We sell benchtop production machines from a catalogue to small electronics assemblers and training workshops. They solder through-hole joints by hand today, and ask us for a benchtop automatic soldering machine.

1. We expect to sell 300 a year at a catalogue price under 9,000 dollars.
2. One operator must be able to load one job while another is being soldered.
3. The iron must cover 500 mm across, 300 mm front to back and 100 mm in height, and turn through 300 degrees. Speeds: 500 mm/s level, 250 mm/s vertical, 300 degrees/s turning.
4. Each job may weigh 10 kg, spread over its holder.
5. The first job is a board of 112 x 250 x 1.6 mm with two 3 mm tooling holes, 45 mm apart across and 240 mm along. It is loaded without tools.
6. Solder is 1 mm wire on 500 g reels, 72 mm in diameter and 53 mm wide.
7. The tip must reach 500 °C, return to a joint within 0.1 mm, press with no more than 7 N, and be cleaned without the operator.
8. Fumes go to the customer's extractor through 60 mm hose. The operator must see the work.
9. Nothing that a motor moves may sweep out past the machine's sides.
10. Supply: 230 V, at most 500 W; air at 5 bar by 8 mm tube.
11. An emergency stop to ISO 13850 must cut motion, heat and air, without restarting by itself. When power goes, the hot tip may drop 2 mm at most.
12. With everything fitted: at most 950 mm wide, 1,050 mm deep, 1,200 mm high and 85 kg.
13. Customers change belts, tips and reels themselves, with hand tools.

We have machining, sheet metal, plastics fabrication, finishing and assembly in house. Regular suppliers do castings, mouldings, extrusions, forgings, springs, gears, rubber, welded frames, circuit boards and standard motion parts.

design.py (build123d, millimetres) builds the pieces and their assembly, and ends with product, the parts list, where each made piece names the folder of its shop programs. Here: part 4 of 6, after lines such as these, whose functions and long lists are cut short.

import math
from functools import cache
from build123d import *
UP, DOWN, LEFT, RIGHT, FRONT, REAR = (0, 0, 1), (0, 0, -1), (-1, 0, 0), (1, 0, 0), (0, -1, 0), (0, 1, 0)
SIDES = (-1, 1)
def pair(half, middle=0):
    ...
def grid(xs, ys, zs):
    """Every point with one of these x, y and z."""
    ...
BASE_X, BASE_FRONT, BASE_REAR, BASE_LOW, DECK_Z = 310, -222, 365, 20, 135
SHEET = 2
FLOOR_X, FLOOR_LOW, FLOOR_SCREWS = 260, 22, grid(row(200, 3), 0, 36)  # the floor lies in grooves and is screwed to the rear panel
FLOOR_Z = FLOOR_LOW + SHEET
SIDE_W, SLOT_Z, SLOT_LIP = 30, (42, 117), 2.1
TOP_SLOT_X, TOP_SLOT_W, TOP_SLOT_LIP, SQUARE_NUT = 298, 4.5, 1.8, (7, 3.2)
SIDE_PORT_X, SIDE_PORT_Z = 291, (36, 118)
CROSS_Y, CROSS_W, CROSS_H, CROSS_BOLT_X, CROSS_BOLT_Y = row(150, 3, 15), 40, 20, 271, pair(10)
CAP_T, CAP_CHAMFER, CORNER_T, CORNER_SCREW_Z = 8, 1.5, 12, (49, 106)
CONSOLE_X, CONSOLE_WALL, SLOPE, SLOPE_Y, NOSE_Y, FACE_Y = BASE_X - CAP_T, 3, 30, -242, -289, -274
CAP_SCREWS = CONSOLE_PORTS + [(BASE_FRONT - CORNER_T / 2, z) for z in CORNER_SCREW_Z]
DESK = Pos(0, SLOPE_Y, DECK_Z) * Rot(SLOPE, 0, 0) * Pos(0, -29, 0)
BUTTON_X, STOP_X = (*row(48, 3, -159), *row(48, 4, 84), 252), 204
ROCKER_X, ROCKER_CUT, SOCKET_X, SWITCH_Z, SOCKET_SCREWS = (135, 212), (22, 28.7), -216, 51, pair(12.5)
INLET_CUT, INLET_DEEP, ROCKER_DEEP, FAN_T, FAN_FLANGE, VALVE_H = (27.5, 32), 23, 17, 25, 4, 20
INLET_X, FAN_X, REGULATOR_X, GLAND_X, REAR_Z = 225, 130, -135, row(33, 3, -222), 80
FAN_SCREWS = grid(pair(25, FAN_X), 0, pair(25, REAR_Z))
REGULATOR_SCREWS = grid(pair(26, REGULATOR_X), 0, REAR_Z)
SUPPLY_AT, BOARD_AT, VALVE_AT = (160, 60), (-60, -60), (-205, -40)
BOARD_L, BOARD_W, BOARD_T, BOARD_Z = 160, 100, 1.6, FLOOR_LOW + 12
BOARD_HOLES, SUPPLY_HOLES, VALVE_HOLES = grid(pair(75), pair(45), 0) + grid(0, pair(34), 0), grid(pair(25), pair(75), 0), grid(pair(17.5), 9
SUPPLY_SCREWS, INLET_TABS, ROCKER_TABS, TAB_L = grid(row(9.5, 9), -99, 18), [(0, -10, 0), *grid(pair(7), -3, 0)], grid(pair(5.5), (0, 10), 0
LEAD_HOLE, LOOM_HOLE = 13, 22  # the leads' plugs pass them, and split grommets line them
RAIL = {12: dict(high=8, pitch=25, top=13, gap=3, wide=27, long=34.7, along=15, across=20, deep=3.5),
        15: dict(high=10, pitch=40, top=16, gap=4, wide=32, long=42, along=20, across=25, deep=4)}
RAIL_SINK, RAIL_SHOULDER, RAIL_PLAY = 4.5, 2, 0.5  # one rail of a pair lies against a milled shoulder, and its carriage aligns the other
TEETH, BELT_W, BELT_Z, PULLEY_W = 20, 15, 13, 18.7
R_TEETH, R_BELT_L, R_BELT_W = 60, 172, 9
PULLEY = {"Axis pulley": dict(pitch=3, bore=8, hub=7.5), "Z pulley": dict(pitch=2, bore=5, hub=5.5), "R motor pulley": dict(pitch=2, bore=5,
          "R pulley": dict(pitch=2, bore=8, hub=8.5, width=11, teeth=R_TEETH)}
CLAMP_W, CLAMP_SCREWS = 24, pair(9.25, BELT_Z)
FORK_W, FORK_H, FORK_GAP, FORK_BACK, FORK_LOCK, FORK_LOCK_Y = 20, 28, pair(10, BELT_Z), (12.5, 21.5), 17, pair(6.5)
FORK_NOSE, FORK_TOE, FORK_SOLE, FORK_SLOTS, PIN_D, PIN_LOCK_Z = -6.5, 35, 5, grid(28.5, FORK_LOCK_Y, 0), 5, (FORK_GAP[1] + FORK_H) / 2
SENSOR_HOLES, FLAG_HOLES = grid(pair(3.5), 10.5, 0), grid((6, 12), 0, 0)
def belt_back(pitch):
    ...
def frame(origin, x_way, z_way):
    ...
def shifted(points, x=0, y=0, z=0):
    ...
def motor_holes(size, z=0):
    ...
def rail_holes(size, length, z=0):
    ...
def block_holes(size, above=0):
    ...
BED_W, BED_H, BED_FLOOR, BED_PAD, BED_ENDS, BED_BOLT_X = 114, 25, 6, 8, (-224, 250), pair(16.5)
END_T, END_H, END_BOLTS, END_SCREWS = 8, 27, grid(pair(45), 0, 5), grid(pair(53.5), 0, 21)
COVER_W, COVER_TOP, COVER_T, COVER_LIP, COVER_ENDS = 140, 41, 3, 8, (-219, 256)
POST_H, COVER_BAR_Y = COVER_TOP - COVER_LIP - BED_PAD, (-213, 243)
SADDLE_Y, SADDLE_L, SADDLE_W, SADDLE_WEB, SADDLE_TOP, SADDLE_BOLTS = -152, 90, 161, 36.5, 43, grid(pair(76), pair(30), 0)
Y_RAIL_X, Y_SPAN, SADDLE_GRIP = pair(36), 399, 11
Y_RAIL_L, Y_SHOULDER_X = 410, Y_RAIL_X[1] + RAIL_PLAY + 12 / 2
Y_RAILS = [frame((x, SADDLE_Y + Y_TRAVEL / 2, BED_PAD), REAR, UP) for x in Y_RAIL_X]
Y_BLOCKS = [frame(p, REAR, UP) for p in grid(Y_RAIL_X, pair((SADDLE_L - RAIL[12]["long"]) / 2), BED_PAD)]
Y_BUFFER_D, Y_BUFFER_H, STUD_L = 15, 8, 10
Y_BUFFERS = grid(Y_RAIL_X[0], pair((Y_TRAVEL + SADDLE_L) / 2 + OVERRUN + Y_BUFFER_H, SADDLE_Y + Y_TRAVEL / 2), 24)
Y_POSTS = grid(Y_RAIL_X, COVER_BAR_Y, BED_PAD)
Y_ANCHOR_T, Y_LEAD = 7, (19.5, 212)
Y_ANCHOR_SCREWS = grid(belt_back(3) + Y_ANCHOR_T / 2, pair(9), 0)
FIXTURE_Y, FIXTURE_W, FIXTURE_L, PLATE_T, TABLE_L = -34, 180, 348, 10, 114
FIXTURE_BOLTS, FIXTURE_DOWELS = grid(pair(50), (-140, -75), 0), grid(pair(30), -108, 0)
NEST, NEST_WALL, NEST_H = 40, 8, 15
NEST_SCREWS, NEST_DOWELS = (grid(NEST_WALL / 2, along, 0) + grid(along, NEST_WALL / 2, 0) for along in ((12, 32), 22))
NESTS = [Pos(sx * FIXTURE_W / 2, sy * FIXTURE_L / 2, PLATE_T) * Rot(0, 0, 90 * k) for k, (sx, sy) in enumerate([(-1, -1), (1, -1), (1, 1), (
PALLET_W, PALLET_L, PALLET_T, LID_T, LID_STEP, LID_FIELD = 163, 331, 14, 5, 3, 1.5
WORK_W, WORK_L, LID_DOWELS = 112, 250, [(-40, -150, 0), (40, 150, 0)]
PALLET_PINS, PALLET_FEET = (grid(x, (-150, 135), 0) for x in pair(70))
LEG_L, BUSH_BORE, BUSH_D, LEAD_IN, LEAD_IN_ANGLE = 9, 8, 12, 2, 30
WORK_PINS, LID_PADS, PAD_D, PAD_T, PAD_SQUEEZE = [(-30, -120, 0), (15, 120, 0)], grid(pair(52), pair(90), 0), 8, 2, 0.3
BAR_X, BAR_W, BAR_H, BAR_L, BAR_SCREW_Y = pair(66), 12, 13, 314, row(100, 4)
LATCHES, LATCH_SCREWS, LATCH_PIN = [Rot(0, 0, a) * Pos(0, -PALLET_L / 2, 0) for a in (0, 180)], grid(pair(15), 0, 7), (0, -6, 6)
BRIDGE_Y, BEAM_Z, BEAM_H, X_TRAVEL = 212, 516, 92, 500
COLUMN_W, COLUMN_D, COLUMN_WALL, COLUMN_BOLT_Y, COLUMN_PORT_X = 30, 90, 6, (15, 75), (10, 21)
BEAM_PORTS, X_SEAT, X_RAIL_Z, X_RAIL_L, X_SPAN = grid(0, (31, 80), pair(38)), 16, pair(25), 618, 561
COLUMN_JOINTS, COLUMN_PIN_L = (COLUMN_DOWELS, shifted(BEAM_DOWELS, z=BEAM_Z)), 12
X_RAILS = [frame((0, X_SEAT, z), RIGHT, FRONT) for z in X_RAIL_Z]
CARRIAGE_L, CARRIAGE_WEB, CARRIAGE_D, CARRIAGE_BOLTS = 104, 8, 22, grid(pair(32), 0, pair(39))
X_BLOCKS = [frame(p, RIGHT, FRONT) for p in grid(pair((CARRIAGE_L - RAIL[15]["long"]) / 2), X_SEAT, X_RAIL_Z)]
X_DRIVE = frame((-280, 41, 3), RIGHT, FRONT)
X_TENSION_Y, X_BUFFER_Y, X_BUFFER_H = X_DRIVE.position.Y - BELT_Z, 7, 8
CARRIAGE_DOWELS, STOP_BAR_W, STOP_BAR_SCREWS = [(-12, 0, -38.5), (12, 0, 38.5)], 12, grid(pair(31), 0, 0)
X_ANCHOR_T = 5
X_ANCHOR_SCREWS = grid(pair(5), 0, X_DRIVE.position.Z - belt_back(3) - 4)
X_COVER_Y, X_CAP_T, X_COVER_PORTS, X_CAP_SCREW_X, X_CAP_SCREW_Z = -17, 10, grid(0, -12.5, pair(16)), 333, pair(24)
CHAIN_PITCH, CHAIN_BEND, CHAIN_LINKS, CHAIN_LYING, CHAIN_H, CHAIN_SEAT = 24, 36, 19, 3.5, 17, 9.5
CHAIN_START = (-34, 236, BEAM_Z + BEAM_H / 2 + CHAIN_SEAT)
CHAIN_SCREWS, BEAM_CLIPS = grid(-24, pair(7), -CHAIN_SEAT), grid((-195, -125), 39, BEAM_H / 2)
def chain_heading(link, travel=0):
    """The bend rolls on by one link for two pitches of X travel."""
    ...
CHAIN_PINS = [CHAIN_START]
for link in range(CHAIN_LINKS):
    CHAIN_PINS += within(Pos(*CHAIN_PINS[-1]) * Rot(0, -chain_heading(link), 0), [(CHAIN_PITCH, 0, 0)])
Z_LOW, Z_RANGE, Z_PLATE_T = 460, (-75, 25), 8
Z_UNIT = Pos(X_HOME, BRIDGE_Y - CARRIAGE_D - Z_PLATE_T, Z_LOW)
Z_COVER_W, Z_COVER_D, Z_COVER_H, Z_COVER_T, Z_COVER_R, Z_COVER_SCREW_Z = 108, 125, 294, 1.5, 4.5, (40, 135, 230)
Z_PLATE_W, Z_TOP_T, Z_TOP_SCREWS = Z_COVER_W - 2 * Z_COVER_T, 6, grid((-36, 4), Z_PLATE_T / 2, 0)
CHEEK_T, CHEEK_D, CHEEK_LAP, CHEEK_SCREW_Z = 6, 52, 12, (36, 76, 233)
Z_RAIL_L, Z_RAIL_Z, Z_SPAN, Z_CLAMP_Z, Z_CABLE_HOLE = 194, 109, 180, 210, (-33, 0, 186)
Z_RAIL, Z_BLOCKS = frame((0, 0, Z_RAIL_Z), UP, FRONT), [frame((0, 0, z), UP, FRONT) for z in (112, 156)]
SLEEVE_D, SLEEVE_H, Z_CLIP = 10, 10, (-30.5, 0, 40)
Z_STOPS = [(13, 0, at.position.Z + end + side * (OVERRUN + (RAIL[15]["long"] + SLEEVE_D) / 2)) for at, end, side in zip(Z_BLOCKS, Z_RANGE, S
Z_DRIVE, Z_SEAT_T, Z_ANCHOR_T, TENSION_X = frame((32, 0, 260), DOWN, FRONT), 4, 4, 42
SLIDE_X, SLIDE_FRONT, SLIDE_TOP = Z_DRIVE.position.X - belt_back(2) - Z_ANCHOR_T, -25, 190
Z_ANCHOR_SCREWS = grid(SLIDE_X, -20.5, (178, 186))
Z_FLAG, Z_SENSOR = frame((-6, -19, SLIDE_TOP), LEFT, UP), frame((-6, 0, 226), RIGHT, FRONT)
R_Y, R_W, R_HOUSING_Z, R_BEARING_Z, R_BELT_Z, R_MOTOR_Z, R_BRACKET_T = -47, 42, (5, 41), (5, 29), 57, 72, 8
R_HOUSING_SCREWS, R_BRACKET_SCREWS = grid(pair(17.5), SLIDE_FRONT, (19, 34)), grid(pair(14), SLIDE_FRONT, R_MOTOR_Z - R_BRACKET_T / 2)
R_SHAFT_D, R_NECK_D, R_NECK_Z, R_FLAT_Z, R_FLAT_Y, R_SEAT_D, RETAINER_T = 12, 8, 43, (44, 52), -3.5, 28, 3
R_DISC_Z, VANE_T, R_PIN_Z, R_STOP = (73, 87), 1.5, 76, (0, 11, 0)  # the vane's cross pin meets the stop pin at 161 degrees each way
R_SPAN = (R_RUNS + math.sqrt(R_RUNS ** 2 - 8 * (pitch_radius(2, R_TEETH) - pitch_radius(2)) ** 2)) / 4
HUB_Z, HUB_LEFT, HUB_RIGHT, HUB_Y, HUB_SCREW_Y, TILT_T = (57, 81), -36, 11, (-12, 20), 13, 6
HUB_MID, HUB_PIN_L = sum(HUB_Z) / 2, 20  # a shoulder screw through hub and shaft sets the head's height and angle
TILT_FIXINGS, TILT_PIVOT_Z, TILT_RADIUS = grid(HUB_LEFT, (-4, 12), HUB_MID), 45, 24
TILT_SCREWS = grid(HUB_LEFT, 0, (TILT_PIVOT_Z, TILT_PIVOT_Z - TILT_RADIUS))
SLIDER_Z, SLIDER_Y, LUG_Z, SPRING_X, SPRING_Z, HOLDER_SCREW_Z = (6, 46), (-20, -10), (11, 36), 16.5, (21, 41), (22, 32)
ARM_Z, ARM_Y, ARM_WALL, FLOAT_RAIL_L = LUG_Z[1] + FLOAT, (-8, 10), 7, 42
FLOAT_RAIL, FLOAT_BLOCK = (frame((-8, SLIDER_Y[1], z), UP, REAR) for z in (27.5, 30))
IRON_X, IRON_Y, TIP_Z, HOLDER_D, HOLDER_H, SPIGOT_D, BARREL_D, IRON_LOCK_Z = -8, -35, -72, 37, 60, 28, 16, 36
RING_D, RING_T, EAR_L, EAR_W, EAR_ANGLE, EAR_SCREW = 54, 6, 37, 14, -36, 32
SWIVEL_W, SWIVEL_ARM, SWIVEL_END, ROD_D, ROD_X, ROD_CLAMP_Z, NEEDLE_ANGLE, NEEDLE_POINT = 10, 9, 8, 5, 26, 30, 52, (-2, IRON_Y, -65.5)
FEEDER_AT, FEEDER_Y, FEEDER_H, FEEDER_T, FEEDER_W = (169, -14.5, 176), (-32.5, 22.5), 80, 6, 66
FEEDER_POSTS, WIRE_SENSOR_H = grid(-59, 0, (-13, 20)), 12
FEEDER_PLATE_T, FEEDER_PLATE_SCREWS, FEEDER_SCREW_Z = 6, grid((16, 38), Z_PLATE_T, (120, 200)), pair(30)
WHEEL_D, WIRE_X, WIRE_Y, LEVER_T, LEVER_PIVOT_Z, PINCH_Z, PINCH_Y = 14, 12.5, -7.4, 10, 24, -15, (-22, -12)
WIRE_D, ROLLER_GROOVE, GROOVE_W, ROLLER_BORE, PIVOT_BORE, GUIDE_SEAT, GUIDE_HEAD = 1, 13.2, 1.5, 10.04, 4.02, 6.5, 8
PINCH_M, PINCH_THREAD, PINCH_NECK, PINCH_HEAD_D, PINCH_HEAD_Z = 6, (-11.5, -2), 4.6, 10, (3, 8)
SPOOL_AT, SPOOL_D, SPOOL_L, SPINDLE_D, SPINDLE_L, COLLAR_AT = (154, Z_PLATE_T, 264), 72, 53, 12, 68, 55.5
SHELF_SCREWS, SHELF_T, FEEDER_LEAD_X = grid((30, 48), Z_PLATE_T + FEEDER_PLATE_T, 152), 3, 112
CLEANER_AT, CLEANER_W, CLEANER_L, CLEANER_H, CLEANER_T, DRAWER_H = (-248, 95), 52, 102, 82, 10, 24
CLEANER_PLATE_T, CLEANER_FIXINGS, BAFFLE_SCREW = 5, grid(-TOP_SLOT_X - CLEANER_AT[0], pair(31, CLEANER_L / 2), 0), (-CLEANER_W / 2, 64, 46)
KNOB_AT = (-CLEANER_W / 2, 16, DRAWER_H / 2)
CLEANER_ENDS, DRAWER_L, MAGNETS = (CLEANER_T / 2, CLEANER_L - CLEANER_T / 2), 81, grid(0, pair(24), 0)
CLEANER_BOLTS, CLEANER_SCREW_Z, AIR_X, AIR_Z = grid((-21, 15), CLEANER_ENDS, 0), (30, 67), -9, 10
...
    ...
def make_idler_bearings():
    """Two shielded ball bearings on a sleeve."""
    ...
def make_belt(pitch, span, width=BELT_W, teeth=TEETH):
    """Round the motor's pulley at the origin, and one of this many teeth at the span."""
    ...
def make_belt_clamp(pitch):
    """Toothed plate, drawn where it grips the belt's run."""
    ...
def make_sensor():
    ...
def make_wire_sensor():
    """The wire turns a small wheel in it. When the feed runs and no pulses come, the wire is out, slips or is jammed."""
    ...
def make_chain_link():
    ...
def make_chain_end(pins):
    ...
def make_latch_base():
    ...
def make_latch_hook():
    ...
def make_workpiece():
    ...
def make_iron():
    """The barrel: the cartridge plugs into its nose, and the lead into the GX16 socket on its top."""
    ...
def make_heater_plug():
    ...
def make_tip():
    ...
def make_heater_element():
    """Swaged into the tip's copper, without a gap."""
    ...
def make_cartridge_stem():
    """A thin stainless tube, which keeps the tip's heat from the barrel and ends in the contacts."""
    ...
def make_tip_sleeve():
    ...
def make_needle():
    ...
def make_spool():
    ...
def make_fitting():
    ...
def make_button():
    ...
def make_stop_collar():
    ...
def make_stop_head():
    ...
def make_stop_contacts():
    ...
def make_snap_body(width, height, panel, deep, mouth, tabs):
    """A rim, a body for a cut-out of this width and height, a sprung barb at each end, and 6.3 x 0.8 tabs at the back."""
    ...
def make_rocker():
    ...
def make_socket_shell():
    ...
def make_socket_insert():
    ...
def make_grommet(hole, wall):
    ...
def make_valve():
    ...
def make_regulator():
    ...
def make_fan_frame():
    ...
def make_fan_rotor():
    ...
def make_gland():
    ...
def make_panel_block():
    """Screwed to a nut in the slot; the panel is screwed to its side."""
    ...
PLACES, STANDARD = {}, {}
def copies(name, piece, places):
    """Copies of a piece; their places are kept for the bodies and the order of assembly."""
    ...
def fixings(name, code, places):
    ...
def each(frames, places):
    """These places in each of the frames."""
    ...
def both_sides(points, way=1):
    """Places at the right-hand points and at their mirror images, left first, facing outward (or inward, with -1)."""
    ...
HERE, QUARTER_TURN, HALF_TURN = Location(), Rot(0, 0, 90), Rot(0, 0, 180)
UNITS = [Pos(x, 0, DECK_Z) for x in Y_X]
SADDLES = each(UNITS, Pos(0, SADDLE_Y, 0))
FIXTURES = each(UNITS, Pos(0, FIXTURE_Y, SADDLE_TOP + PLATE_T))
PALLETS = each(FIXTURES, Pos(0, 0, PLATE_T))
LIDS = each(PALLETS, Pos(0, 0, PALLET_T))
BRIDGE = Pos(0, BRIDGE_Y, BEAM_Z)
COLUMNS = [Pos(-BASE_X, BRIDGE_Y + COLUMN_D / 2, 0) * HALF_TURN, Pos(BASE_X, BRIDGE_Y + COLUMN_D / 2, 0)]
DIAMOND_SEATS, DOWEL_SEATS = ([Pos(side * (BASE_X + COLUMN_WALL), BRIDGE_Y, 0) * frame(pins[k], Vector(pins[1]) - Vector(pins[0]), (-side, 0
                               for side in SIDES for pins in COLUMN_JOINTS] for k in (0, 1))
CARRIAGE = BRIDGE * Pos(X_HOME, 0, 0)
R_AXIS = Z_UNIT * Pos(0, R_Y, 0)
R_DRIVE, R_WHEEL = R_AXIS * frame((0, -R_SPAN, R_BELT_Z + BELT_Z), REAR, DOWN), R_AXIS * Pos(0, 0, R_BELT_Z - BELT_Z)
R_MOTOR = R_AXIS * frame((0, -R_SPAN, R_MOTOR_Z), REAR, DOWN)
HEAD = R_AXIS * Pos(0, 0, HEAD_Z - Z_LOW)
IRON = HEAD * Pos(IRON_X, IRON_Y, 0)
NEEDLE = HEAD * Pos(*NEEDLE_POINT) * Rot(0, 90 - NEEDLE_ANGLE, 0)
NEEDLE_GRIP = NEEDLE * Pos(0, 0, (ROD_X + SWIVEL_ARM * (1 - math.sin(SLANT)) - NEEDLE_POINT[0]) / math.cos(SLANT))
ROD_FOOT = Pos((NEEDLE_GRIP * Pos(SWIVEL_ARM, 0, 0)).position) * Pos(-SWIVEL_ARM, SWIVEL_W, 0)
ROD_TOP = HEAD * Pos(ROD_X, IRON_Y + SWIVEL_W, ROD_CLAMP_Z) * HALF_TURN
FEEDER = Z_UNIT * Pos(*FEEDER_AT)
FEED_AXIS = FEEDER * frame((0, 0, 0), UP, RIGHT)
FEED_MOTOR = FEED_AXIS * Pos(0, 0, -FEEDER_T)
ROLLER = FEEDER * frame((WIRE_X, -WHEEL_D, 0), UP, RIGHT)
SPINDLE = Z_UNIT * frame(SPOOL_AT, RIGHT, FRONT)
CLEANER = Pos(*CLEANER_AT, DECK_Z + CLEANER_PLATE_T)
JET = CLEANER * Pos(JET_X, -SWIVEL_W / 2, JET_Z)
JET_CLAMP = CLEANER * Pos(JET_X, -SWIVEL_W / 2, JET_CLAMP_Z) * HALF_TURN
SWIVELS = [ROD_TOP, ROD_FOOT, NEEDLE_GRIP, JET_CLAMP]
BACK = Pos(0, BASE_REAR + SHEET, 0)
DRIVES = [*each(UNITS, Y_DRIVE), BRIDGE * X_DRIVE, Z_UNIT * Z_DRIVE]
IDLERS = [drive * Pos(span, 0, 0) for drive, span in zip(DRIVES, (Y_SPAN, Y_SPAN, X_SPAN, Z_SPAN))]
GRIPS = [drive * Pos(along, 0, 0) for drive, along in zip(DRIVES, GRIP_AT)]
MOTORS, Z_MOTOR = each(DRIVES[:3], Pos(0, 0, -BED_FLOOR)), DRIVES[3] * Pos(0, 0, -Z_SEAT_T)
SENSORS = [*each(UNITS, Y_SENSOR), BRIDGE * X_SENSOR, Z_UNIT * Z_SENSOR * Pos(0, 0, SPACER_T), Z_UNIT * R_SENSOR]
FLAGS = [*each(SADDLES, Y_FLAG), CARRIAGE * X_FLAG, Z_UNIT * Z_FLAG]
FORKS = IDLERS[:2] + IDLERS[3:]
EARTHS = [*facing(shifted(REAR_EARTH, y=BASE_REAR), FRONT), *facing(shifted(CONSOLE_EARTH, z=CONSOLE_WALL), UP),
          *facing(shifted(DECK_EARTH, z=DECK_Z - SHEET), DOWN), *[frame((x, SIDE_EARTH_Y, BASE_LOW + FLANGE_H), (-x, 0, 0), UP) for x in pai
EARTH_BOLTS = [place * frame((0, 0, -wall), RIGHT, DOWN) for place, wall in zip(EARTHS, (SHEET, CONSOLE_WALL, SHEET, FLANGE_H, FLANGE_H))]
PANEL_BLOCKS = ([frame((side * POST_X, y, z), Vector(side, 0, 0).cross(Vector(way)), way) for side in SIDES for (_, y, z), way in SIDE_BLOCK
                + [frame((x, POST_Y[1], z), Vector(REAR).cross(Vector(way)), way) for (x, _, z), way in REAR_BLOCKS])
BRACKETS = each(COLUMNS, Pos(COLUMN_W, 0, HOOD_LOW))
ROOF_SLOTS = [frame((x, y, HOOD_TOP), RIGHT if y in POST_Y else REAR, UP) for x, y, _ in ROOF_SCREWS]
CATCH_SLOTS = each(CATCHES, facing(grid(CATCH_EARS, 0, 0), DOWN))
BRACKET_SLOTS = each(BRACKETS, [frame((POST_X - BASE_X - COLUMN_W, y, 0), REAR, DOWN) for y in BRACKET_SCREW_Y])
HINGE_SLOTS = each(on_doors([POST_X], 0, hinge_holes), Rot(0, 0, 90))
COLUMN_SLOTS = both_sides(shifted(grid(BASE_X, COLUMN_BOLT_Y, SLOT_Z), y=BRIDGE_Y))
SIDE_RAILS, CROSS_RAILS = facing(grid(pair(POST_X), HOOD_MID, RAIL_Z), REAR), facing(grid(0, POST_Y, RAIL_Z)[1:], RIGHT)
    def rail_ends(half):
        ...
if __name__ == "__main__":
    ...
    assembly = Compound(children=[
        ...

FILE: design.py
        *copies("Earth washer", make_ring(4.3, 8, WASHER[4][1]), each(EARTHS, Pos(0, 0, 1))),  # Earth washer
        *fixings("Earth bolt", "ISO7380 M4x12", EARTH_BOLTS[:3]),  # Earth bolt
        *fixings("Side earth bolt", "ISO7380 M4x20", EARTH_BOLTS[3:]),  # Side earth bolt
        *fixings("Earth nut", "ISO10511 M4", each(PLACES["Earth washer"], Pos(0, 0, WASHER[4][1]))),  # Earth nut
        *copies("Air valve", make_valve(), Pos(*VALVE_AT, FLOOR_Z)),  # Air valve
        *fixings("Valve nut", "CLINCH M3", facing(shifted(VALVE_HOLES, *VALVE_AT, FLOOR_LOW), DOWN)),  # Valve nut
        *fixings("Valve screw", "ISO4762 M3x25", facing(shifted(VALVE_HOLES, *VALVE_AT, FLOOR_Z + VALVE_H), UP)),  # Valve screw
        *fixings("Board standoff", "STANDOFF M3x12", facing(shifted(BOARD_HOLES, *BOARD_AT, FLOOR_LOW), UP)),  # Board standoff
        *copies("Motion board", make_motion_board(), Pos(*BOARD_AT, BOARD_Z)),  # Motion board
        *fixings("Board screw", "ISO7380 M3x6", facing(shifted(BOARD_HOLES, *BOARD_AT, BOARD_Z + BOARD_T), UP)),  # Board screw

        *copies("Rear panel", make_rear_panel(), Pos(0, BASE_REAR, 0)),  # Rear panel
        *fixings("Rear screw", "ISO7380 M5x12", each(BACK, facing(grid(pair(SIDE_PORT_X), 0, SIDE_PORT_Z), REAR))),  # Rear screw
        *copies("Mains inlet", make_snap_body(*INLET_CUT, SHEET, INLET_DEEP, (pair(12), (-12.5, 4), (-15, 3)), INLET_TABS), each(BACK, facing(grid(INLET_X, 0, REAR_Z), REAR))),  # Mains inlet
        *copies("Fan frame", make_fan_frame(), facing(grid(FAN_X, BASE_REAR, REAR_Z), FRONT)),  # Fan frame
        *copies("Fan rotor", make_fan_rotor(), PLACES["Fan frame"]),  # Fan rotor
        *fixings("Fan screw", "ISO7380 M4x12", each(BACK, facing(FAN_SCREWS, REAR))),  # Fan screw
        *fixings("Fan nut", "ISO10511 M4", facing(shifted(FAN_SCREWS, y=BASE_REAR - FAN_FLANGE), FRONT)),  # Fan nut
        *copies("Air regulator", make_regulator(), BACK * Pos(REGULATOR_X, 0, REAR_Z)),  # Air regulator
        *fixings("Regulator screw", "ISO7380 M4x6", facing(shifted(REGULATOR_SCREWS, y=BASE_REAR), FRONT)),  # Regulator screw
        *copies("Cable gland", make_gland(), each(BACK, facing(grid(GLAND_X, 0, REAR_Z), REAR))),  # Cable gland
        *copies("Gland nut", make_panel_nut(20, 26, 5), facing(grid(GLAND_X, BASE_REAR, REAR_Z), FRONT)),  # Gland nut

        *copies("Corner block", make_corner_block(), [Pos(x, BASE_FRONT, 0) for x in pair(SIDE_PORT_X)]),  # Corner block
        *fixings("Corner bolt", "ISO4762 M5x25", facing(grid(pair(SIDE_PORT_X), BASE_FRONT - CORNER_T, SIDE_PORT_Z), FRONT)),  # Corner bolt
        *copies("Console", make_console(), HERE),  # Console
        *copies("Left cap", make_left_cap(), Pos(-CONSOLE_X, 0, 0)),  # Left cap
        *copies("Right cap", make_right_cap(), Pos(CONSOLE_X, 0, 0)),  # Right cap
        *fixings("Cap screw", "ISO7380 M4x12", both_sides([(BASE_X - 2, y, z) for y, z in CAP_SCREWS])),  # Cap screw
        *copies("Push button", make_button(), [DESK * Pos(x, 0, 0) for x in BUTTON_X]),  # Push button
        *copies("Button nut", make_panel_nut(19, 22, 3), each(DESK, facing(grid(BUTTON_X, 0, -CONSOLE_WALL), DOWN))),  # Button nut
        *copies("Stop collar", make_stop_collar(), DESK * Pos(STOP_X, 0, 0)),  # Stop collar
        *copies("Stop mushroom", make_stop_head(), DESK * Pos(STOP_X, 0, 0)),  # Stop mushroom
        *copies("Stop contacts", make_stop_contacts(), each(DESK, facing(grid(STOP_X, 0, -CONSOLE_WALL), DOWN))),  # Stop contacts
        *copies("Rocker switch", make_snap_body(*ROCKER_CUT, CONSOLE_WALL, ROCKER_DEEP, (pair(9.7), pair(11.2), (0, 3)), ROCKER_TABS), facing(grid(ROCKER_X, FACE_Y, SWITCH_Z), FRONT)),  # Rocker switch
        *copies("Green rocker", make_rocker(), PLACES["Rocker switch"][0]),  # Green rocker
        *copies("Red rocker", make_rocker(), PLACES["Rocker switch"][1]),  # Red rocker
        *copies("Pendant socket", make_socket_shell(), facing(grid(SOCKET_X, FACE_Y, SWITCH_Z), FRONT)),  # Pendant socket
        *copies("Socket insert", make_socket_insert(), PLACES["Pendant socket"]),  # Socket insert
        *fixings("Socket screw", "ISO4762 M3x5", each(PLACES["Pendant socket"], facing(grid(SOCKET_SCREWS, 0, 1), UP))),  # Socket screw

        *copies("Axis motor", make_motor(23, 56), MOTORS),  # Axis motor
        *copies("Axis motor shaft", make_motor_shaft(23, 54), MOTORS),  # Axis motor shaft
        *fixings("Axis motor screw", "ISO4762 M4x10", each(MOTORS, facing(motor_holes(23, -5), DOWN))),  # Axis motor screw
        *copies("Axis pulley", make_pulley(**PULLEY["Axis pulley"]), DRIVES[:3]),  # Axis pulley
        *copies("Z motor", make_motor(17, 90), Z_MOTOR),  # Z motor
        *copies("Z motor shaft", make_motor_shaft(17, 88), Z_MOTOR),  # Z motor shaft
        *fixings("Z motor screw", "ISO10642 M3x8", each(DRIVES[3], facing(motor_holes(17), UP))),  # Z motor screw
        *copies("Z pulley", make_pulley(**PULLEY["Z pulley"]), DRIVES[3]),  # Z pulley
        *copies("R motor pulley", make_pulley(**PULLEY["R motor pulley"]), R_DRIVE),  # R motor pulley
        *copies("R pulley", make_pulley(**PULLEY["R pulley"]), R_WHEEL),  # R pulley
        *fixings("Pulley set screw", "ISO4026 M3x4", [at * frame(set_screw_mouth(**sizes), RIGHT, FRONT) * Pos(0, 0, -0.5) for name, sizes in PULLEY.items() for at in PLACES[name]]),  # Pulley set screw
        *copies("Idler fork", make_idler_fork(), FORKS),  # Idler fork
        *copies("X idler fork", make_x_idler_fork(), IDLERS[2]),  # X idler fork
        *copies("Axis idler", make_pulley(3, 9.1), IDLERS[:3]),  # Axis idler
        *copies("Axis idler bearings", make_idler_bearings(), IDLERS[:3]),  # Axis idler bearings
        *copies("Z idler", make_pulley(2, 9.1), IDLERS[3]),  # Z idler
        *copies("Z idler bearings", make_idler_bearings(), IDLERS[3]),  # Z idler bearings
        *fixings("Idler pin", "ISO2338 5x28", IDLERS),  # Idler pin
        *fixings("Idler set screw", "ISO4026 M3x4", each(IDLERS, facing([(FORK_NOSE, 0, PIN_LOCK_Z)], LEFT))),  # Idler set screw
        *fixings("Fork screw", "ISO4762 M3x10", each(FORKS, facing(shifted(FORK_SLOTS, z=FORK_SOLE), UP))),  # Fork screw
        *fixings("X fork screw", "ISO4762 M3x12", each(IDLERS[2], facing(grid(FORK_LOCK, FORK_LOCK_Y, -BED_FLOOR), DOWN))),  # X fork screw
        *copies("Y belt", make_belt(3, Y_SPAN), each(DRIVES[:2], Pos(0, 0, BELT_Z - BELT_W / 2))),  # Y belt
        *copies("X belt", make_belt(3, X_SPAN), DRIVES[2] * Pos(0, 0, BELT_Z - BELT_W / 2)),  # X belt
        *copies("Z belt", make_belt(2, Z_SPAN), DRIVES[3] * Pos(0, 0, BELT_Z - BELT_W / 2)),  # Z belt
        *copies("Belt clamp", make_belt_clamp(3), GRIPS[:3]),  # Belt clamp
        *copies("Z belt clamp", make_belt_clamp(2), GRIPS[3]),  # Z belt clamp
        *fixings("Y clamp screw", "ISO7380 M3x12", each(GRIPS[:2], facing(grid(0, -belt_back(3) - Y_ANCHOR_T, CLAMP_SCREWS), FRONT))),  # Y clamp screw
        *fixings("X clamp screw", "ISO7380 M3x10", each(GRIPS[2], facing(grid(0, -belt_back(3) - X_ANCHOR_T, CLAMP_SCREWS), FRONT))),  # X clamp screw
        *fixings("Z clamp screw", "ISO7380 M3x10", each(GRIPS[3], facing(grid(0, -belt_back(2) - Z_ANCHOR_T, CLAMP_SCREWS), FRONT))),  # Z clamp screw
        *copies("Home sensor", make_sensor(), SENSORS),  # Home sensor
        *fixings("Sensor screw", "ISO7380 M3x8", each(SENSORS[:3] + SENSORS[4:], facing(shifted(SENSOR_HOLES, z=3), UP))),  # Sensor screw
        *copies("Sensor spacer", make_sensor_spacer(), Z_UNIT * Z_SENSOR),  # Sensor spacer
        *fixings("Z sensor screw", "ISO7380 M3x12", each(SENSORS[3], facing(shifted(SENSOR_HOLES, z=3), UP))),  # Z sensor screw
        *copies("Home flag", make_home_flag(), FLAGS),  # Home flag
        *fixings("Flag screw", "ISO7380 M3x5", each(FLAGS, facing(shifted(FLAG_HOLES, z=1), UP))),  # Flag screw
        *copies("Y buffer", make_stud_rubber(Y_BUFFER_D, Y_BUFFER_H, 4, STUD_L), each(UNITS, facing(Y_BUFFERS[:1], REAR) + facing(Y_BUFFERS[1:], FRONT))),  # Y buffer
        *copies("Z stop sleeve", make_ring(4, SLEEVE_D, SLEEVE_H), each(Z_UNIT, facing(Z_STOPS, FRONT))),  # Z stop sleeve
        *fixings("Z stop screw", "ISO4762 M4x16", each(PLACES["Z stop sleeve"], Pos(0, 0, SLEEVE_H))),  # Z stop screw
        *copies("Lead grommet", make_grommet(LEAD_HOLE, BED_FLOOR), each(UNITS, Pos(*Y_LEAD, BED_FLOOR))
                + each(Z_UNIT, facing([(FEEDER_LEAD_X, Z_PLATE_T + FEEDER_PLATE_T, FEEDER_AT[2])], REAR))),  # Lead grommet
        *copies("Loom grommet", make_grommet(LOOM_HOLE, Z_PLATE_T), each(Z_UNIT, facing(shifted([Z_CABLE_HOLE], y=Z_PLATE_T), REAR))),  # Loom grommet
        *copies("X buffer", make_stud_rubber(10, X_BUFFER_H, 4, STUD_L), each(BRIDGE, both_sides([(BASE_X, X_BUFFER_Y, 0)], -1))),  # X buffer

        *copies("Y bed", make_y_bed(), UNITS),  # Y bed
        *fixings("Bed screw", "ISO10642 M5x20", each(UNITS, facing(grid(BED_BOLT_X, CROSS_Y, BED_FLOOR), UP))),  # Bed screw
        *copies("Y front stop", make_y_front_stop(), UNITS),  # Y front stop
        *copies("Y rear stop", make_y_rear_stop(), UNITS),  # Y rear stop
        *fixings("Y stop screw", "ISO10642 M4x16", each(UNITS, facing(shifted(Y_POSTS[:2], z=-BED_PAD), DOWN))),  # Y stop screw
        *copies("Y rail", make_rail(12, Y_RAIL_L), each(UNITS, Y_RAILS)),  # Y rail
        *fixings("Y rail screw", "ISO4762 M3x10", each(PLACES["Y rail"], facing(rail_holes(12, Y_RAIL_L, RAIL[12]["high"] - RAIL_SINK), UP))),  # Y rail screw
        *copies("Y block", make_rail_block(12), each(SADDLES, Y_BLOCKS)),  # Y block
        *copies("Saddle", make_saddle(), SADDLES),  # Saddle
        *fixings("Saddle screw", "ISO4762 M3x14", each(PLACES["Y block"], facing(block_holes(12, SADDLE_GRIP), UP))),  # Saddle screw
        *copies("Y anchor", make_y_anchor(), each(SADDLES, Pos(belt_back(3), 0, BED_FLOOR))),  # Y anchor
        *fixings("Y anchor screw", "ISO10642 M4x12", each(SADDLES, facing(shifted(Y_ANCHOR_SCREWS, z=SADDLE_WEB), UP))),  # Y anchor screw
        *copies("Y front plate", make_y_front_plate(), each(UNITS, Pos(0, BED_ENDS[0], 0))),  # Y front plate
        *copies("Y rear plate", make_y_rear_plate(), each(UNITS, Pos(0, BED_ENDS[1], 0) * HALF_TURN)),  # Y rear plate
        *fixings("End bolt", "ISO4762 M4x12", each(PLACES["Y front plate"] + PLACES["Y rear plate"], facing(shifted(END_BOLTS, y=-END_T / 2), FRONT))),  # End bolt
        *fixings("End screw", "ISO7380 M3x16", each(PLACES["Y front plate"] + PLACES["Y rear plate"], facing(shifted(END_SCREWS, y=-END_T), FRONT))),  # End screw
        *fixings("Y tension screw", "ISO4762 M4x30", each(UNITS, facing([(0, BED_ENDS[1] + END_T, BED_FLOOR + BELT_Z)], REAR))),  # Y tension screw
        *copies("Cover post", make_cover_post(POST_H), each(UNITS, facing(Y_POSTS[2:], UP))),  # Cover post
        *copies("Cover bar", make_cover_bar(), each(UNITS, facing(grid(0, COVER_BAR_Y, COVER_TOP - COVER_LIP), UP))),  # Cover bar
        *copies("Y cover", make_y_cover(), each(UNITS, Pos(0, 0, COVER_TOP))),  # Y cover
        *fixings("Y cover screw", "ISO10642 M3x12", each(UNITS, facing(shifted(Y_POSTS, z=COVER_TOP - BED_PAD), UP))),  # Y cover screw

        *copies("Table", make_table(), FIXTURES),  # Table
        *fixings("Table bolt", "ISO4762 M5x16", each(SADDLES, facing(shifted(SADDLE_BOLTS, z=SADDLE_TOP + PLATE_T - 5.5), UP))),  # Table bolt
        *fixings("Table dowel", "ISO2338 6x16", each(FIXTURES, facing(shifted(FIXTURE_DOWELS, z=-9), UP))),  # Table dowel
        *copies("Fixture base", make_fixture_base(), FIXTURES),  # Fixture base
        *fixings("Fixture bolt", "ISO4762 M5x12", each(FIXTURES, facing(shifted(FIXTURE_BOLTS, z=PLATE_T - 5.5), UP))),  # Fixture bolt
        *copies("Locating bush", make_ring(BUSH_BORE, BUSH_D, PLATE_T), each(FIXTURES, facing(PALLET_PINS, UP))),  # Locating bush
        *fixings("Corner dowel", "ISO2338 3x20", each(each(FIXTURES, NESTS), facing(shifted(NEST_DOWELS, z=1 - PLATE_T), UP))),  # Corner dowel
        *copies("Fixture corner", make_fixture_corner(), each(FIXTURES, NESTS)),  # Fixture corner
        *fixings("Corner screw", "ISO4762 M3x20", each(PLACES["Fixture corner"], facing(shifted(NEST_SCREWS, z=NEST_H - 3.2), UP))),  # Corner screw
        *copies("Pallet", make_pallet(), PALLETS),  # Pallet
        *copies("Round pin", make_locating_pin(False), each(PALLETS, Pos(*PALLET_PINS[0]))),  # Round pin
        *copies("Diamond pin", make_locating_pin(True), each(PALLETS, Pos(*PALLET_PINS[1]))),  # Diamond pin
        *fixings("Pallet foot", "ISO2338 6x20", each(PALLETS, facing(shifted(PALLET_FEET, z=-LEG_L), UP))),  # Pallet foot
        *copies("Tooling pin", make_tooling_pin(), each(LIDS, facing(shifted(WORK_PINS, z=-0.1), DOWN))),  # Tooling pin
        *copies("Lid dowel", make_standard("ISO2338 4x16"), each(LIDS, facing(shifted(LID_DOWELS, z=-12), UP))),  # Lid dowel
        *copies("Workpiece", make_workpiece(), each(LIDS, Pos(0, 0, -BOARD_T))),  # Workpiece
        *copies("Long slot lid", make_long_slot_lid(), LIDS[0]),  # Long slot lid
        *copies("Cross slot lid", make_cross_slot_lid(), LIDS[1]),  # Cross slot lid
        *copies("Lid pad", make_lid_pad(), each(LIDS, facing(shifted(LID_PADS, z=PAD_T - PAD_SQUEEZE), UP))),  # Lid pad
        *copies("Lid strip", make_lid_strip(), LIDS[0] * Pos(0, 0, LID_T - LID_FIELD)),  # Lid strip
        *copies("Fixture bar", make_fixture_bar(), each(LIDS, facing(grid(BAR_X, 0, LID_T), UP))),  # Fixture bar
        *fixings("Bar screw", "ISO10642 M4x16", each(PLACES["Fixture bar"], facing(grid(0, BAR_SCREW_Y, -LID_T), DOWN))),  # Bar screw
        *copies("Latch base", make_latch_base(), each(PALLETS, LATCHES)),  # Latch base
        *copies("Latch hook", make_latch_hook(), PLACES["Latch base"]),  # Latch hook
        *fixings("Latch screw", "ISO7380 M3x10", each(PLACES["Latch base"], facing(shifted(LATCH_SCREWS, y=-1.5), FRONT))),  # Latch screw

        *copies("Left column", make_left_column(), Pos(-BASE_X, BRIDGE_Y, 0)),  # Left column
        *copies("Right column", make_right_column(), Pos(BASE_X, BRIDGE_Y, 0)),  # Right column
        *fixings("Column dowel", f"ISO2338 6x{COLUMN_PIN_L}", DOWEL_SEATS),  # Column dowel

        *copies("Column diamond pin", make_column_diamond_pin(), DIAMOND_SEATS),  # Column diamond pin
        *copies("Column nut", make_hammer_nut(6), each(COLUMN_SLOTS, Pos(0, 0, -SLOT_LIP))),  # Column nut
        *fixings("Column bolt", "ISO4762 M6x12", each(COLUMN_SLOTS, Pos(0, 0, COLUMN_WALL))),  # Column bolt
        *copies("Column cap", make_column_cap(), each(COLUMNS, Pos(0, 0, BEAM_Z + BEAM_H / 2))),  # Column cap
        *fixings("Column cap screw", "ISO7380 M4x10", each(PLACES["Column cap"], facing(grid(COLUMN_PORT_X, 0, SHEET), UP))),  # Column cap screw
        *copies("Beam", make_beam(), BRIDGE),  # Beam
        *fixings("Beam bolt", "ISO4762 M6x20", each(BRIDGE, both_sides(shifted(BEAM_PORTS, BASE_X + COLUMN_WALL)))),  # Beam bolt
        *copies("X rail", make_rail(15, X_RAIL_L), each(BRIDGE, X_RAILS)),  # X rail
        *fixings("X rail screw", "ISO4762 M3x12", each(PLACES["X rail"], facing(rail_holes(15, X_RAIL_L, RAIL[15]["high"] - RAIL_SINK), UP))),  # X rail screw
        *copies("X block", make_rail_block(15), each(CARRIAGE, X_BLOCKS)),  # X block
        *copies("X carriage", make_x_carriage(), CARRIAGE),  # X carriage
        *fixings("Carriage screw", "ISO4762 M3x8", each(PLACES["X block"], facing(block_holes(15, 4.8), UP))),  # Carriage screw
        *copies("X stop bar", make_x_stop_bar(), CARRIAGE),  # X stop bar
        *fixings("Stop bar screw", "ISO4762 M4x12", each(CARRIAGE, facing(shifted(STOP_BAR_SCREWS, y=4.2 - CARRIAGE_WEB), FRONT))),  # Stop bar screw
        *fixings("Carriage dowel", "ISO2338 4x14", each(CARRIAGE, facing(shifted(CARRIAGE_DOWELS, y=8 - CARRIAGE_D), FRONT))),  # Carriage dowel
        *copies("X anchor", make_x_anchor(), CARRIAGE * Pos(0, 0, X_DRIVE.position.Z - belt_back(3))),  # X anchor
        *fixings("X anchor screw", "ISO4762 M3x12", each(CARRIAGE, facing(shifted(X_ANCHOR_SCREWS, y=3.2 - CARRIAGE_WEB), FRONT))),  # X anchor screw
        *fixings("X tension screw", "ISO4762 M4x20", each(BRIDGE, facing([(BASE_X + COLUMN_WALL, X_TENSION_Y, X_DRIVE.position.Z)], RIGHT))),  # X tension screw
        *copies("X cover", make_x_cover(), BRIDGE),  # X cover
        *copies("X cover cap", make_x_cover_cap(), [BRIDGE * Rot(0, turn, 0) * Pos(BASE_X + COLUMN_W - X_CAP_T, 0, 0) for turn in (180, 0)]),  # X cover cap
        *fixings("X cover screw", "ISO7380 M4x16", each(BRIDGE, both_sides(shifted(X_COVER_PORTS, BASE_X + COLUMN_W)))),  # X cover screw
        *fixings("X cap screw", "ISO7380 M3x20", each(BRIDGE, facing(grid(pair(X_CAP_SCREW_X), X_COVER_Y, X_CAP_SCREW_Z), FRONT))),  # X cap screw
        *copies("Chain foot", make_chain_end(True), Pos(*CHAIN_START)),  # Chain foot
        *copies("Chain link", make_chain_link(), [Pos(*CHAIN_PINS[k]) * Rot(0, -chain_heading(k), 0) for k in range(CHAIN_LINKS)]),  # Chain link
        *copies("Chain head", make_chain_end(False), Pos(*CHAIN_PINS[-1]) * HALF_TURN),  # Chain head
        *fixings("Chain screw", "ISO7380 M3x6", each([Pos(*CHAIN_START), Pos(*CHAIN_PINS[-1])], facing(shifted(CHAIN_SCREWS, z=2), UP))),  # Chain screw
        *copies("Chain shelf", make_chain_shelf(), Z_UNIT),  # Chain shelf
        *fixings("Shelf screw", "ISO7380 M4x8", each(Z_UNIT, facing(shifted(SHELF_SCREWS, y=SHELF_T), REAR))),  # Shelf screw

        *copies("Z plate", make_z_plate(), Z_UNIT),  # Z plate
        *fixings("Z plate bolt", "ISO4762 M4x12", each(Z_UNIT, facing(shifted(CARRIAGE_BOLTS, 0, 4.2, BEAM_Z - Z_LOW), FRONT))),  # Z plate bolt
        *copies("Z rail", make_rail(15, Z_RAIL_L), Z_UNIT * Z_RAIL),  # Z rail
        *fixings("Z rail screw", "ISO4762 M3x12", each(PLACES["Z rail"], facing(rail_holes(15, Z_RAIL_L, RAIL[15]["high"] - RAIL_SINK), UP))),  # Z rail screw
        *copies("Z block", make_rail_block(15), each(Z_UNIT, Z_BLOCKS)),  # Z block
        *copies("Z slide", make_z_slide(), Z_UNIT),  # Z slide
        *fixings("Slide screw", "ISO4762 M3x8", each(PLACES["Z block"], facing(block_holes(15, 4.8), UP))),  # Slide screw
        *copies("Z anchor", make_z_anchor(), Z_UNIT * Pos(SLIDE_X, 0, 0)),  # Z anchor
        *fixings("Z anchor screw", "ISO10642 M3x10", each(Z_UNIT, facing(shifted(Z_ANCHOR_SCREWS, Z_ANCHOR_T), RIGHT))),  # Z anchor screw
        *copies("Tension block", make_tension_block(), IDLERS[3] * Pos(TENSION_X, 0, 0)),  # Tension block
        *fixings("Tension block screw", "ISO7380 M3x14", each(PLACES["Tension block"], facing(grid(0, FORK_LOCK_Y, -Z_PLATE_T), DOWN))),  # Tension block screw
        *fixings("Z tension screw", "ISO4762 M4x30", each(IDLERS[3], facing([(TENSION_X + 4, 0, BELT_Z)], RIGHT))),  # Z tension screw
        *copies("Z cheek", make_z_cheek(), each(Z_UNIT, facing(grid(pair((Z_PLATE_W - CHEEK_T) / 2), 0, 0), UP))),  # Z cheek
        *fixings("Cheek screw", "ISO7380 M3x14", each(PLACES["Z cheek"], facing(grid(0, Z_PLATE_T, CHEEK_SCREW_Z), REAR))),  # Cheek screw
        *copies("Z top", make_z_top(), Z_UNIT * Pos(0, 0, Z_COVER_H)),  # Z top
        *fixings("Z top screw", "ISO10642 M4x12", each(PLACES["Z top"], facing(Z_TOP_SCREWS, UP))),  # Z top screw
        *copies("Z cover", make_z_cover(), Z_UNIT * Pos(0, Z_PLATE_T - Z_COVER_D, 0)),  # Z cover
        *fixings("Z cover screw", "ISO7380 M3x8", each(Z_UNIT, both_sides(grid(Z_COVER_W / 2, CHEEK_LAP / 2 - CHEEK_D, Z_COVER_SCREW_Z)))),  # Z cover screw
        *copies("R housing", make_r_housing(), R_AXIS),  # R housing
        *fixings("R housing screw", "ISO4762 M3x50", each(R_AXIS, facing(shifted(R_HOUSING_SCREWS, y=-SLIDE_FRONT - R_W / 2), FRONT))),  # R housing screw
        *copies("R bearing outer", make_ring(17.4, 28, 8), each(R_AXIS, facing(grid(0, 0, R_BEARING_Z), UP))),  # R bearing outer
        *copies("R bearing inner", make_ring(R_SHAFT_D, 17.1, 8), PLACES["R bearing outer"]),  # R bearing inner
        *copies("Wave spring", make_ring(22, 27.6, 1), R_AXIS * Pos(0, 0, R_BEARING_Z[1] + 8)),  # Wave spring
        *copies("R retainer", make_r_retainer(), R_AXIS * Pos(0, 0, R_HOUSING_Z[0] - RETAINER_T)),  # R retainer
        *fixings("Retainer screw", "ISO7380 M3x10", each(PLACES["R retainer"], facing(motor_holes(17), DOWN))),  # Retainer screw
        *copies("R shaft", make_r_shaft(), R_AXIS),  # R shaft
        *copies("R belt", make_belt(2, R_SPAN, R_BELT_W, R_TEETH), R_DRIVE * Pos(0, 0, BELT_Z - R_BELT_W / 2)),  # R belt
        *copies("R motor bracket", make_r_motor_bracket(), R_AXIS * Pos(0, 0, R_MOTOR_Z)),  # R motor bracket
        *fixings("R bracket screw", "ISO4762 M4x16", each(Z_UNIT, facing(shifted(R_BRACKET_SCREWS, y=(-SLIDE_FRONT - RAIL[15]["top"]) / 2), REAR))),  # R bracket screw
        *fixings("R stop pin", "ISO2338 4x14", each(PLACES["R motor bracket"], Pos(*R_STOP) * Pos(0, 0, -R_BRACKET_T))),  # R stop pin
        *copies("R motor", make_motor(17, 40), R_MOTOR * HALF_TURN * QUARTER_TURN),  # R motor
        *copies("R motor shaft", make_motor_shaft(17, 38), R_MOTOR),  # R motor shaft
        *fixings("R motor screw", "ISO7380 M3x12", each(R_MOTOR, facing(motor_holes(17, R_BRACKET_T), UP))),  # R motor screw
        *copies("R home disc", make_r_home_disc(), R_AXIS),  # R home disc
        *copies("Disc pin", make_standard("ISO2338 3x20"), each(R_AXIS, facing([(0, 7, R_PIN_Z)], FRONT))),  # Disc pin

        *copies("Hub", make_hub(), HEAD),  # Hub
        *fixings("Hub screw", "ISO4762 M4x20", each(HEAD, facing([(HUB_RIGHT, HUB_SCREW_Y, HUB_MID)], RIGHT))),  # Hub screw
        *copies("Hub pin", make_shoulder_screw(4, HUB_PIN_L), each(HEAD, facing([(HUB_RIGHT, 0, HUB_MID)], RIGHT))),  # Hub pin
        *copies("Tilt plate", make_tilt_plate(), HEAD * Pos(HUB_LEFT, 0, 0)),  # Tilt plate
        *copies("Tilt arm", make_tilt_arm(), HEAD),  # Tilt arm
        *fixings("Tilt washer", "ISO7089 M4", each(HEAD, facing(shifted(TILT_FIXINGS + TILT_SCREWS, -TILT_T), LEFT))),  # Tilt washer
        *fixings("Tilt screw", "ISO4762 M4x12", each(PLACES["Tilt washer"], Pos(0, 0, WASHER[4][1]))),  # Tilt screw
        *copies("Slider", make_slider(), HEAD),  # Slider
        *copies("Float rail", make_rail(12, FLOAT_RAIL_L), HEAD * FLOAT_RAIL),  # Float rail
        *fixings("Float rail screw", "ISO4762 M3x10", each(PLACES["Float rail"], facing(rail_holes(12, FLOAT_RAIL_L, RAIL[12]["high"] - RAIL_SINK), UP))),  # Float rail screw
        *copies("Float block", make_rail_block(12), HEAD * FLOAT_BLOCK),  # Float block
        *fixings("Float block screw", "ISO4762 M3x10", each(PLACES["Float block"], facing(block_holes(12, ARM_WALL), UP))),  # Float block screw
        *copies("Float stop screw", make_shoulder_screw(6, ARM_Z - LUG_Z[0]), each(HEAD, facing([(SPRING_X, 0, LUG_Z[0])], DOWN))),  # Float stop screw
        *copies("Head spring", make_head_spring(), HEAD * Pos(SPRING_X, 0, SPRING_Z[0])),  # Head spring
        *copies("Iron holder", make_iron_holder(), IRON),  # Iron holder
        *fixings("Holder screw", "ISO4762 M3x12", each(HEAD, facing(grid(IRON_X, SLIDER_Y[1] - 3.5, HOLDER_SCREW_Z), REAR))),  # Holder screw
        *copies("Iron ring", make_iron_ring(), IRON * Rot(0, 0, EAR_ANGLE)),  # Iron ring
        *fixings("Ring screw", "ISO4762 M3x14", each(PLACES["Iron ring"], facing([(EAR_SCREW, -EAR_W / 2, RING_T / 2)], FRONT))),  # Ring screw
        *copies("Iron", make_iron(), IRON),  # Iron
        *copies("Heater plug", make_heater_plug(), IRON),  # Heater plug
        *fixings("Iron set screw", "ISO4026 M4x10", each(IRON, facing([(17.97, 0, IRON_LOCK_Z)], RIGHT))),  # Iron set screw
        *copies("Tip", make_tip(), IRON * Pos(0, 0, TIP_Z)),  # Tip
        *copies("Heater element", make_heater_element(), PLACES["Tip"]),  # Heater element
        *copies("Cartridge stem", make_cartridge_stem(), PLACES["Tip"]),  # Cartridge stem
        *copies("Tip sleeve", make_tip_sleeve(), IRON),  # Tip sleeve
        *copies("Swivel block", make_swivel_block(), SWIVELS),  # Swivel block
        *fixings("Swivel set screw", "ISO4026 M3x6", each(SWIVELS, facing([(-ROD_D / 2 - 6, 0, 0)], LEFT))),  # Swivel set screw
        *fixings("Swivel screw", "ISO4762 M3x16", each([ROD_TOP, JET_CLAMP], facing([(SWIVEL_ARM, SWIVEL_W / 2, 0)], REAR))),  # Swivel screw
        *fixings("Knuckle screw", "ISO4762 M3x25", each(NEEDLE_GRIP, facing([(SWIVEL_ARM, -SWIVEL_W / 2, 0)], FRONT))),  # Knuckle screw
        *fixings("Knuckle nut", "ISO10511 M3", each(ROD_FOOT, facing([(SWIVEL_ARM, SWIVEL_W / 2, 0)], REAR))),  # Knuckle nut
        *copies("Needle rod", make_needle_rod(), ROD_FOOT * Pos(0, 0, -7)),  # Needle rod
        *copies("Needle", make_needle(), NEEDLE),  # Needle

        *copies("Feeder plate", make_feeder_plate(), Z_UNIT),  # Feeder plate
        *fixings("Feeder plate screw", "ISO4762 M4x12", each(Z_UNIT, facing(shifted(FEEDER_PLATE_SCREWS, y=FEEDER_PLATE_T), REAR))),  # Feeder plate screw
        *copies("Feeder body", make_feeder_body(), FEEDER),  # Feeder body
        *fixings("Feeder screw", "ISO4762 M3x12", each(FEEDER, facing(grid(-FEEDER_T / 2, FEEDER_Y[1] + FEEDER_PLATE_T, FEEDER_SCREW_Z), REAR))),  # Feeder screw
        *copies("Feed motor", make_motor(17, 40), FEED_MOTOR * QUARTER_TURN),  # Feed motor
        *copies("Feed motor shaft", make_motor_shaft(17, 38), FEED_MOTOR),  # Feed motor shaft
        *fixings("Feed motor screw", "ISO4762 M3x6", each(FEED_AXIS, facing(motor_holes(17, -3.3), UP))),  # Feed motor screw
        *copies("Feed wheel", make_feed_wheel(), FEED_AXIS),  # Feed wheel
        *fixings("Wheel set screw", "ISO4026 M3x4", each(FEED_AXIS, facing([(0, -6, 6)], FRONT))),  # Wheel set screw
        *copies("Pinch lever", make_pinch_lever(), FEEDER * Pos(0, -WHEEL_D, 0)),  # Pinch lever
        *copies("Lever pivot", make_shoulder_screw(4, LEVER_T), each(FEEDER, facing([(LEVER_T, -WHEEL_D, LEVER_PIVOT_Z)], RIGHT))),  # Lever pivot
        *copies("Pinch roller", make_pinch_roller(), ROLLER),  # Pinch roller
        *copies("Roller bearing outer", make_ring(5.6, 10, 4), ROLLER * Pos(0, 0, -2)),  # Roller bearing outer
        *copies("Roller bearing inner", make_ring(3, 5.2, 4), ROLLER * Pos(0, 0, -2)),  # Roller bearing inner
        *fixings("Roller screw", "ISO4762 M3x12", ROLLER * Pos(0, 0, 2)),  # Roller screw
        *copies("Pinch spring", make_pinch_spring(), each(FEEDER, facing([(LEVER_T / 2, PINCH_Y[0], PINCH_Z)], REAR))),  # Pinch spring
        *copies("Pinch screw", make_pinch_screw(), each(FEEDER, facing([(LEVER_T / 2, PINCH_Y[0] + PINCH_THREAD[0], PINCH_Z)], FRONT))),  # Pinch screw
        *copies("Wire guide", make_wire_guide(), [FEEDER * frame((WIRE_X, WIRE_Y, side * FEEDER_H / 2), RIGHT, (0, 0, side)) for side in SIDES]),  # Wire guide
        *copies("Wire sensor", make_wire_sensor(), PLACES["Wire guide"][0] * Pos(0, 0, GUIDE_HEAD)),  # Wire sensor
        *copies("Tube fitting", make_fitting(), each(PLACES["Wire sensor"], Pos(0, 0, WIRE_SENSOR_H))),  # Tube fitting
        *copies("Feeder post", make_cover_post(FEEDER_Y[1] - FEEDER_Y[0]), each(FEEDER, facing(shifted(FEEDER_POSTS, y=FEEDER_Y[1]), FRONT))),  # Feeder post
        *copies("Feeder cover", make_feeder_cover(), FEEDER * Pos(0, FEEDER_Y[0], 0)),  # Feeder cover
        *fixings("Feeder cover screw", "ISO7380 M3x6", each(PLACES["Feeder cover"], facing(grid(-FEEDER_T / 2, -1, FEEDER_SCREW_Z) + shifted(FEEDER_POSTS, y=-1), FRONT))),  # Feeder cover screw
        *copies("Spindle", make_spindle(), SPINDLE),  # Spindle
        *fixings("Spindle screw", "ISO4762 M6x16", each(SPINDLE, facing([(0, 0, -FEEDER_PLATE_T)], DOWN))),  # Spindle screw
        *copies("Spool", make_spool(), SPINDLE * Pos(0, 0, 2.2)),  # Spool
        *copies("Solder coil", make_ring(28, 58, SPOOL_L - 7), SPINDLE * Pos(0, 0, 5.2)),  # Solder coil
        *copies("Spool collar", make_spool_collar(), SPINDLE * Pos(0, 0, COLLAR_AT)),  # Spool collar
        *fixings("Collar set screw", "ISO4026 M4x5", each(PLACES["Spool collar"], facing([(0, 10.98, 5)], REAR))),  # Collar set screw

        *copies("Cleaner block", make_cleaner_block(), CLEANER),  # Cleaner block
        *copies("Cleaner back", make_cleaner_back(), CLEANER * Pos(0, CLEANER_L - CLEANER_T, 0)),  # Cleaner back
        *copies("Cleaner plate", make_cleaner_plate(), CLEANER),  # Cleaner plate
        *fixings("Cleaner bolt", "ISO10642 M4x12", each(CLEANER, facing(shifted(CLEANER_BOLTS, z=-CLEANER_PLATE_T), DOWN))),  # Cleaner bolt
        *fixings("Cleaner plate screw", "ISO10642 M4x10", each(CLEANER, facing(CLEANER_FIXINGS, UP))),  # Cleaner plate screw
        *copies("Square nut", make_square_nut(), each(PLACES["Cleaner plate screw"], Pos(0, 0, -CLEANER_PLATE_T - TOP_SLOT_LIP))),  # Square nut
        *copies("Cleaner hood", make_cleaner_hood(), CLEANER),  # Cleaner hood
        *copies("Cleaner baffle", make_cleaner_baffle(), CLEANER),  # Cleaner baffle
        *fixings("Baffle screw", "ISO7380 M3x8", each(CLEANER, facing([BAFFLE_SCREW], LEFT))),  # Baffle screw
        *fixings("Baffle nut", "ISO10511 M3", each(CLEANER, facing(shifted([BAFFLE_SCREW], 2), RIGHT))),  # Baffle nut
        *copies("Cleaner side", make_cleaner_side(), CLEANER * Pos(CLEANER_W / 2, 0, 0)),  # Cleaner side
        *fixings("Cleaner screw", "ISO7380 M3x6", each(CLEANER, both_sides(grid(CLEANER_W / 2, CLEANER_ENDS, CLEANER_SCREW_Z)))),  # Cleaner screw
        *copies("Waste drawer", make_waste_drawer(), CLEANER * Pos(0, CLEANER_L / 2, 0)),  # Waste drawer
        *fixings("Drawer magnet", "MAGNET 10x3", each(PLACES["Waste drawer"], facing(MAGNETS, UP))),  # Drawer magnet
        *copies("Drawer knob", make_knob(), each(PLACES["Waste drawer"], facing([KNOB_AT], LEFT))),  # Drawer knob
        *copies("Air jet", make_air_jet(), JET),  # Air jet
        *copies("Jet rod", make_jet_rod(), JET * Pos(0, 0, -41)),  # Jet rod
        *fixings("Jet screw", "ISO4762 M3x16", each(JET, facing([(-ROD_D / 2 - 16, 0, -8)], LEFT))),  # Jet screw
        *copies("Air fitting", make_fitting(), each(CLEANER, facing([(AIR_X, CLEANER_T / 2, 0)], DOWN) + facing([(AIR_X, 0, AIR_Z)], FRONT))
                + each(JET, facing([(0, -JET_T / 2, 0)], FRONT))),  # Air fitting

        *copies("Hood bracket", make_hood_bracket(), BRACKETS),  # Hood bracket
        *fixings("Bracket screw", "ISO4762 M5x12", each(BRACKETS, facing(grid(BRACKET_T, BRACKET_SCREW_Y, BRACKET_SCREW_Z), RIGHT))),  # Bracket screw
        *fixings("Hood screw", "ISO7380 M5x12", each(BRACKET_SLOTS, Pos(0, 0, BRACKET_T))),  # Hood screw
        *copies("Hood post", make_hood_post(), facing(grid(pair(POST_X), POST_Y, HOOD_LOW), UP)),  # Hood post
        *copies("Side rail", make_side_rail(), SIDE_RAILS),  # Side rail
        *copies("Cross rail", make_cross_rail(), CROSS_RAILS),  # Cross rail
        *fixings("Joint screw", "ISO7380 M8x20", each(SIDE_RAILS, rail_ends(HOOD_MID - PROFILE)) + each(CROSS_RAILS, rail_ends(OPEN_X))),  # Joint screw
        *copies("Hood nut", make_hammer_nut(5), each(ROOF_SLOTS + CATCH_SLOTS + BRACKET_SLOTS + HINGE_SLOTS + PANEL_BLOCKS, Pos(0, 0, -SLOT_LIP))),  # Hood nut
        *copies("Panel block", make_panel_block(), PANEL_BLOCKS),  # Panel block
        *fixings("Block screw", "ISO7380 M5x10", each(PANEL_BLOCKS, Pos(0, 0, BLOCK_FOOT))),  # Block screw
        *fixings("Panel screw", "ISO7380 M5x10", each(PANEL_BLOCKS, facing([(0, BLOCK_HALF + PANEL_T, BLOCK_HOLE)], REAR))),  # Panel screw
        *copies("Left panel", make_left_panel(), Pos(-POST_X - BLOCK_HALF, 0, 0)),  # Left panel
        *copies("Right panel", make_right_panel(), Pos(POST_X + BLOCK_HALF, 0, 0)),  # Right panel
        *copies("Panel plate", make_panel_plate(), [Pos(side * (POST_X + BLOCK_HALF - PANEL_T / 2), SPLICE_Y[side], SPLICE_Z) * Rot(0, 0, 90 - 90 * side) for side in SIDES]),  # Panel plate
        *fixings("Plate screw", "ISO7380 M4x8", each(PLACES["Panel plate"], facing(grid(1.5 * PANEL_T, SPLICE_SCREWS, 0), RIGHT))),  # Plate screw
        *copies("Feeder guard", make_feeder_guard(), each(PLACES["Right panel"], GUARD_SEAT)),  # Feeder guard
        *fixings("Guard washer", "ISO7089 M4", each(PLACES["Feeder guard"], facing(shifted(GUARD_SCREWS, z=PANEL_T), UP) + facing(shifted(GUARD_SCREWS, z=-PANEL_T), DOWN))),  # Guard washer
